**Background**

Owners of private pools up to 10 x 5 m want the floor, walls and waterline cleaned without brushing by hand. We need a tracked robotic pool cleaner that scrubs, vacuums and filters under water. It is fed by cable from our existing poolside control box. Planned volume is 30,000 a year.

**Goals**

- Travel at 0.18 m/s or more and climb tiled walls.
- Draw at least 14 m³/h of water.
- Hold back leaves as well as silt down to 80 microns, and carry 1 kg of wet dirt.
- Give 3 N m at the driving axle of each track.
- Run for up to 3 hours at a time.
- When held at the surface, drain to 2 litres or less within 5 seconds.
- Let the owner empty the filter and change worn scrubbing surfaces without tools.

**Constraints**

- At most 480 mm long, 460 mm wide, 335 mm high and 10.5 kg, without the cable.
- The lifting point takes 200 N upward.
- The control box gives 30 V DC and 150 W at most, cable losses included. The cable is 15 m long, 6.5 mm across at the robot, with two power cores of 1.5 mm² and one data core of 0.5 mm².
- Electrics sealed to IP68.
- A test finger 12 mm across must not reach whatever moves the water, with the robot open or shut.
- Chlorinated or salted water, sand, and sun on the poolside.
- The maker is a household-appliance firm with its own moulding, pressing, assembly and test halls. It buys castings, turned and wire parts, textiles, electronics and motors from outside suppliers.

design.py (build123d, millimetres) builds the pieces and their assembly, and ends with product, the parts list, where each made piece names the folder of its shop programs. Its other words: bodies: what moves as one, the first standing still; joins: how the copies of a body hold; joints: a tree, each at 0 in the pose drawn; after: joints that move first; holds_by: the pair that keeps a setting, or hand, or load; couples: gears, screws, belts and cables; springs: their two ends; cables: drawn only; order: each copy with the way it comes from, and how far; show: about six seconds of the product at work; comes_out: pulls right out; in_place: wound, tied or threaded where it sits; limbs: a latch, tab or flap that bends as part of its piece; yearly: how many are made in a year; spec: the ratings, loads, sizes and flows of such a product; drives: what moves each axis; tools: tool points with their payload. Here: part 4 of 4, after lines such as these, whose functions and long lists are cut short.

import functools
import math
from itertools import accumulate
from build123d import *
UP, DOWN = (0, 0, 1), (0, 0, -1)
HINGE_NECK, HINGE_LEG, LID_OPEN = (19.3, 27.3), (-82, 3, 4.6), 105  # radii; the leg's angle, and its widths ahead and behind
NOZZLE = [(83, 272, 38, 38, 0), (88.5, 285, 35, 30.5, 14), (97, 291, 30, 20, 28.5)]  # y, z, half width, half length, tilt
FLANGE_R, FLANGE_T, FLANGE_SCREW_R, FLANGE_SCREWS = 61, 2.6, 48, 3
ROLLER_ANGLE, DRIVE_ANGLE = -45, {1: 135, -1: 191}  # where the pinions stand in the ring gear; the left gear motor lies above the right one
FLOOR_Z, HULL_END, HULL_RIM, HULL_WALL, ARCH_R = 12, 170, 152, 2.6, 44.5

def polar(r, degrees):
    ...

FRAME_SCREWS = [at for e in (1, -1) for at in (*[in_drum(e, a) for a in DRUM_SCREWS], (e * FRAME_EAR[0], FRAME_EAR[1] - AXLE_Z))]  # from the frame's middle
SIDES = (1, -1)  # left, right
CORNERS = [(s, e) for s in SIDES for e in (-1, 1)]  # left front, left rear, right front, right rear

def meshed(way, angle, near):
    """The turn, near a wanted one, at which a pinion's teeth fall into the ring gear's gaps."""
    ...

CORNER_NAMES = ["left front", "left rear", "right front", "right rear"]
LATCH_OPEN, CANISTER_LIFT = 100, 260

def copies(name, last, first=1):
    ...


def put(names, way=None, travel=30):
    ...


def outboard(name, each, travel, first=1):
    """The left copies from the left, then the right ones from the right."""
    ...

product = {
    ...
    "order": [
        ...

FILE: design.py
        *[step for k, (name, (s, e)) in enumerate(zip(CORNER_NAMES, CORNERS), 1) for step in (
            {"group": f"{name} roller", "steps": [put(f"Roller core-{k}"), put(f"Roller end-{k}", (-s, 0, 0))]}, put(f"@{name} roller", (s, 0, 0), 190))],
        *outboard("Side frame", 1, 60), *outboard("Frame screw", len(FRAME_SCREWS), 60),
        {"group": "motor block", "steps": [
            put("Motor box-1"), *[put([f"Bearing inner-{k}", f"Bearing outer-{k}"], (s, 0, 0), 20) for k, s in enumerate(SIDES, 1)],
            *[step for k, s in ((2, -1), (1, 1)) for step in (  # the shaft lines the motor up on the bearing before the bracket is screwed down
                {"group": f"drive {k}", "steps": [put([f"Gear motor-{k}", f"Gear motor can-{k}", f"Gear motor shaft-{k}"]), put(f"Motor bracket-{k}", (s, 0, 0)), put(copies("Motor screw", 4 * k, 4 * k - 3), (s, 0, 0))]}, put(f"@drive {k}", UP, 90),
                put(f"Drive shaft-{k}", (s, 0, 0), 45), put(f"Set screw-{k}", (0, *polar(1, meshed(1, DRIVE_ANGLE[s], 90)))), put(copies("Bracket screw", 2 * k, 2 * k - 1), UP, 90), put(f"Drive seal-{k}", (s, 0, 0)))],
            {"group": "board", "steps": [put("Board-1"), put(copies("Power socket", 2) + copies("Motor socket", 2), UP)]}, put("@board", UP, 50), put(copies("Board screw", 4), UP, 60),
            put(copies("Motor plug", 2), UP, 45), put("Desiccant-1", UP, 60), put("Box seal-1", UP),
            {"group": "pump motor", "steps": [put(["Pump motor-1", "Pump shaft-1"]), put("Pump seal-1", UP, 50), put("Pump seal-2", UP, 50), put("Nose ring-1", UP, 50)]},
            {"group": "pump", "steps": [put("Box cover-1"), put("@pump motor", DOWN, 130), put(copies("Pump screw", 4), DOWN, 95), put("Cable socket-1", UP), put("Socket nut-1", DOWN)]},
            put(copies("Power plug", 2), UP, 45), put("@pump", UP), put(copies("Box screw", 10), UP), put("Impeller-1", UP), put("Impeller screw-1", UP), put("Pump duct-1", UP, 40), put(copies("Duct screw", 4), UP, 70),
            put(copies("Float", 2), UP, 160), put(copies("Float washer", 2), UP, 100), put(copies("Float screw", 2), UP, 110)]},
        put("@motor block", UP, 130),
        put(["Cable plug-1", "Plug ring-1"], UP, 60), put("Cable boot-1", (0, -1, 0)), put("Cable clamp-1", UP, 70), put(copies("Clamp screw", 2), UP, 70),  # the plug passes the boot's slot first
        *[put([f"{piece}-{k}" for k in ks], (s, 0, 0), 70) for piece in ("Pinion bush", "Pinion") for s, ks in zip(SIDES, ((1, 2, 5), (3, 4, 6)))], put(copies("Block screw", 4), DOWN, 60),
        *outboard("Roller screw", 2, 70), *outboard("Pinion screw", 1, 70), *outboard("Wheel bush", 2, 60), *outboard("Wheel", 2, 60), *outboard("Wheel disc", 2, 30), *outboard("Wheel screw", 2, 35),
        {"group": "top", "steps": [
            put("Shell-1"), put("Rear panel-1", (0, 1, 0), 40), {"group": "drain", "steps": [put("Drain grille-1"), put("Drain flap-1", (0, 1, 0))]}, put("@drain", (0, -1, 0), 40), put(copies("Panel screw", 4), (0, -1, 0), 20),
            put("Handle-1", UP, 60), put(copies("Handle screw", 4), UP, 50), put(["Left band-1", "Right band-1"], UP, 110), put(copies("Band screw", 6), UP, 70),
            {"group": "lid", "steps": [put("Lid-1"), *outboard("Hinge pin", 1, 20), put("Rear cap-1", (0, 1, 0.9), 50)]}, put("@lid", UP, 90), put(copies("Cap screw", 4), DOWN, 20),
            {"group": "latch", "steps": [put("Latch pad-1"), put("Latch lever-1", DOWN), put(copies("Latch screw", 2), (0, 1, 0))]},
            put("Latch spring-1", (0, -1, 1), 40), {"put": ["@latch"], "path": [[0, -6, 0], [0, -50, 50]]}, put("Latch pin-1", (1, 0, 0), 140)]},
        {"group": "canister", "steps": [
            {"group": "fine", "steps": [put(copies("Fine side mesh", 2) + ["Fine rear mesh-1"]), put("Fine basket-1", DOWN, 210), put("Inlet flap-1", UP, 130)]}, put("@fine"),
            {"group": "coarse", "steps": [put(copies("Coarse side mesh", 2) + ["Coarse rear mesh-1"]), put("Coarse basket-1", DOWN, 210)]}, put("@coarse", UP, 210),
            {"group": "canister top", "steps": [put("Canister top-1"), put("Canister pane-1", UP), put("Canister grip-1", UP), put(copies("Grip screw", 2), UP, 40)]}, put("@canister top", UP, 40)]},
        put("@canister", UP, CANISTER_LIFT), put("@top", UP, 200), put(copies("Shell screw", 4), DOWN, 160),
        *outboard("Track", 1, 50), *outboard("Wheel flange", 2, 30), *outboard("Flange screw", 2 * FLANGE_SCREWS, 30), *outboard("Side cover", 1, 30),
        {"put": copies("Roller skin", 4), "in_place": "wound"},
    ],
    "show": [
        {"move": {"pump": 1440, "left track": 180, "right track": 180}, "seconds": 2, "steady": True},
        {"move": {"pump": 2160, "left track": 270, "right track": 90}, "seconds": 1, "steady": True},
        {"move": {"latch": LATCH_OPEN}, "seconds": 0.6}, {"move": {"lid": LID_OPEN}, "seconds": 1.2}, {"move": {"canister": CANISTER_LIFT}, "seconds": 1.2},
    ],
    "spec": {
        "grams": 9500, "size": [414, 430, 300], "volts": 30, "watts": 150, "ip": 68,
        "loads": [{"on": "Handle-1", "newtons": 200, "way": [0, 0, 1]}, {"joint": "left track", "newton_metres": 3}, {"joint": "right track", "newton_metres": 3}],
        "flows": [  # up to the filter meshes, and on from them
            {"of": "water", "bar": 0.1, "in": [0, -90, FLOOR_Z + 3], "out": [0, -30, 180], "open": {"inlet flap": 75}, "shut": {"inlet flap": 0}, "bore": 12},
            {"of": "water", "bar": 0.1, "in": [0, 10, 70], "out": [0, NOZZLE[-1][0], NOZZLE[-1][1] - 3], "bore": 8}],
    },
}
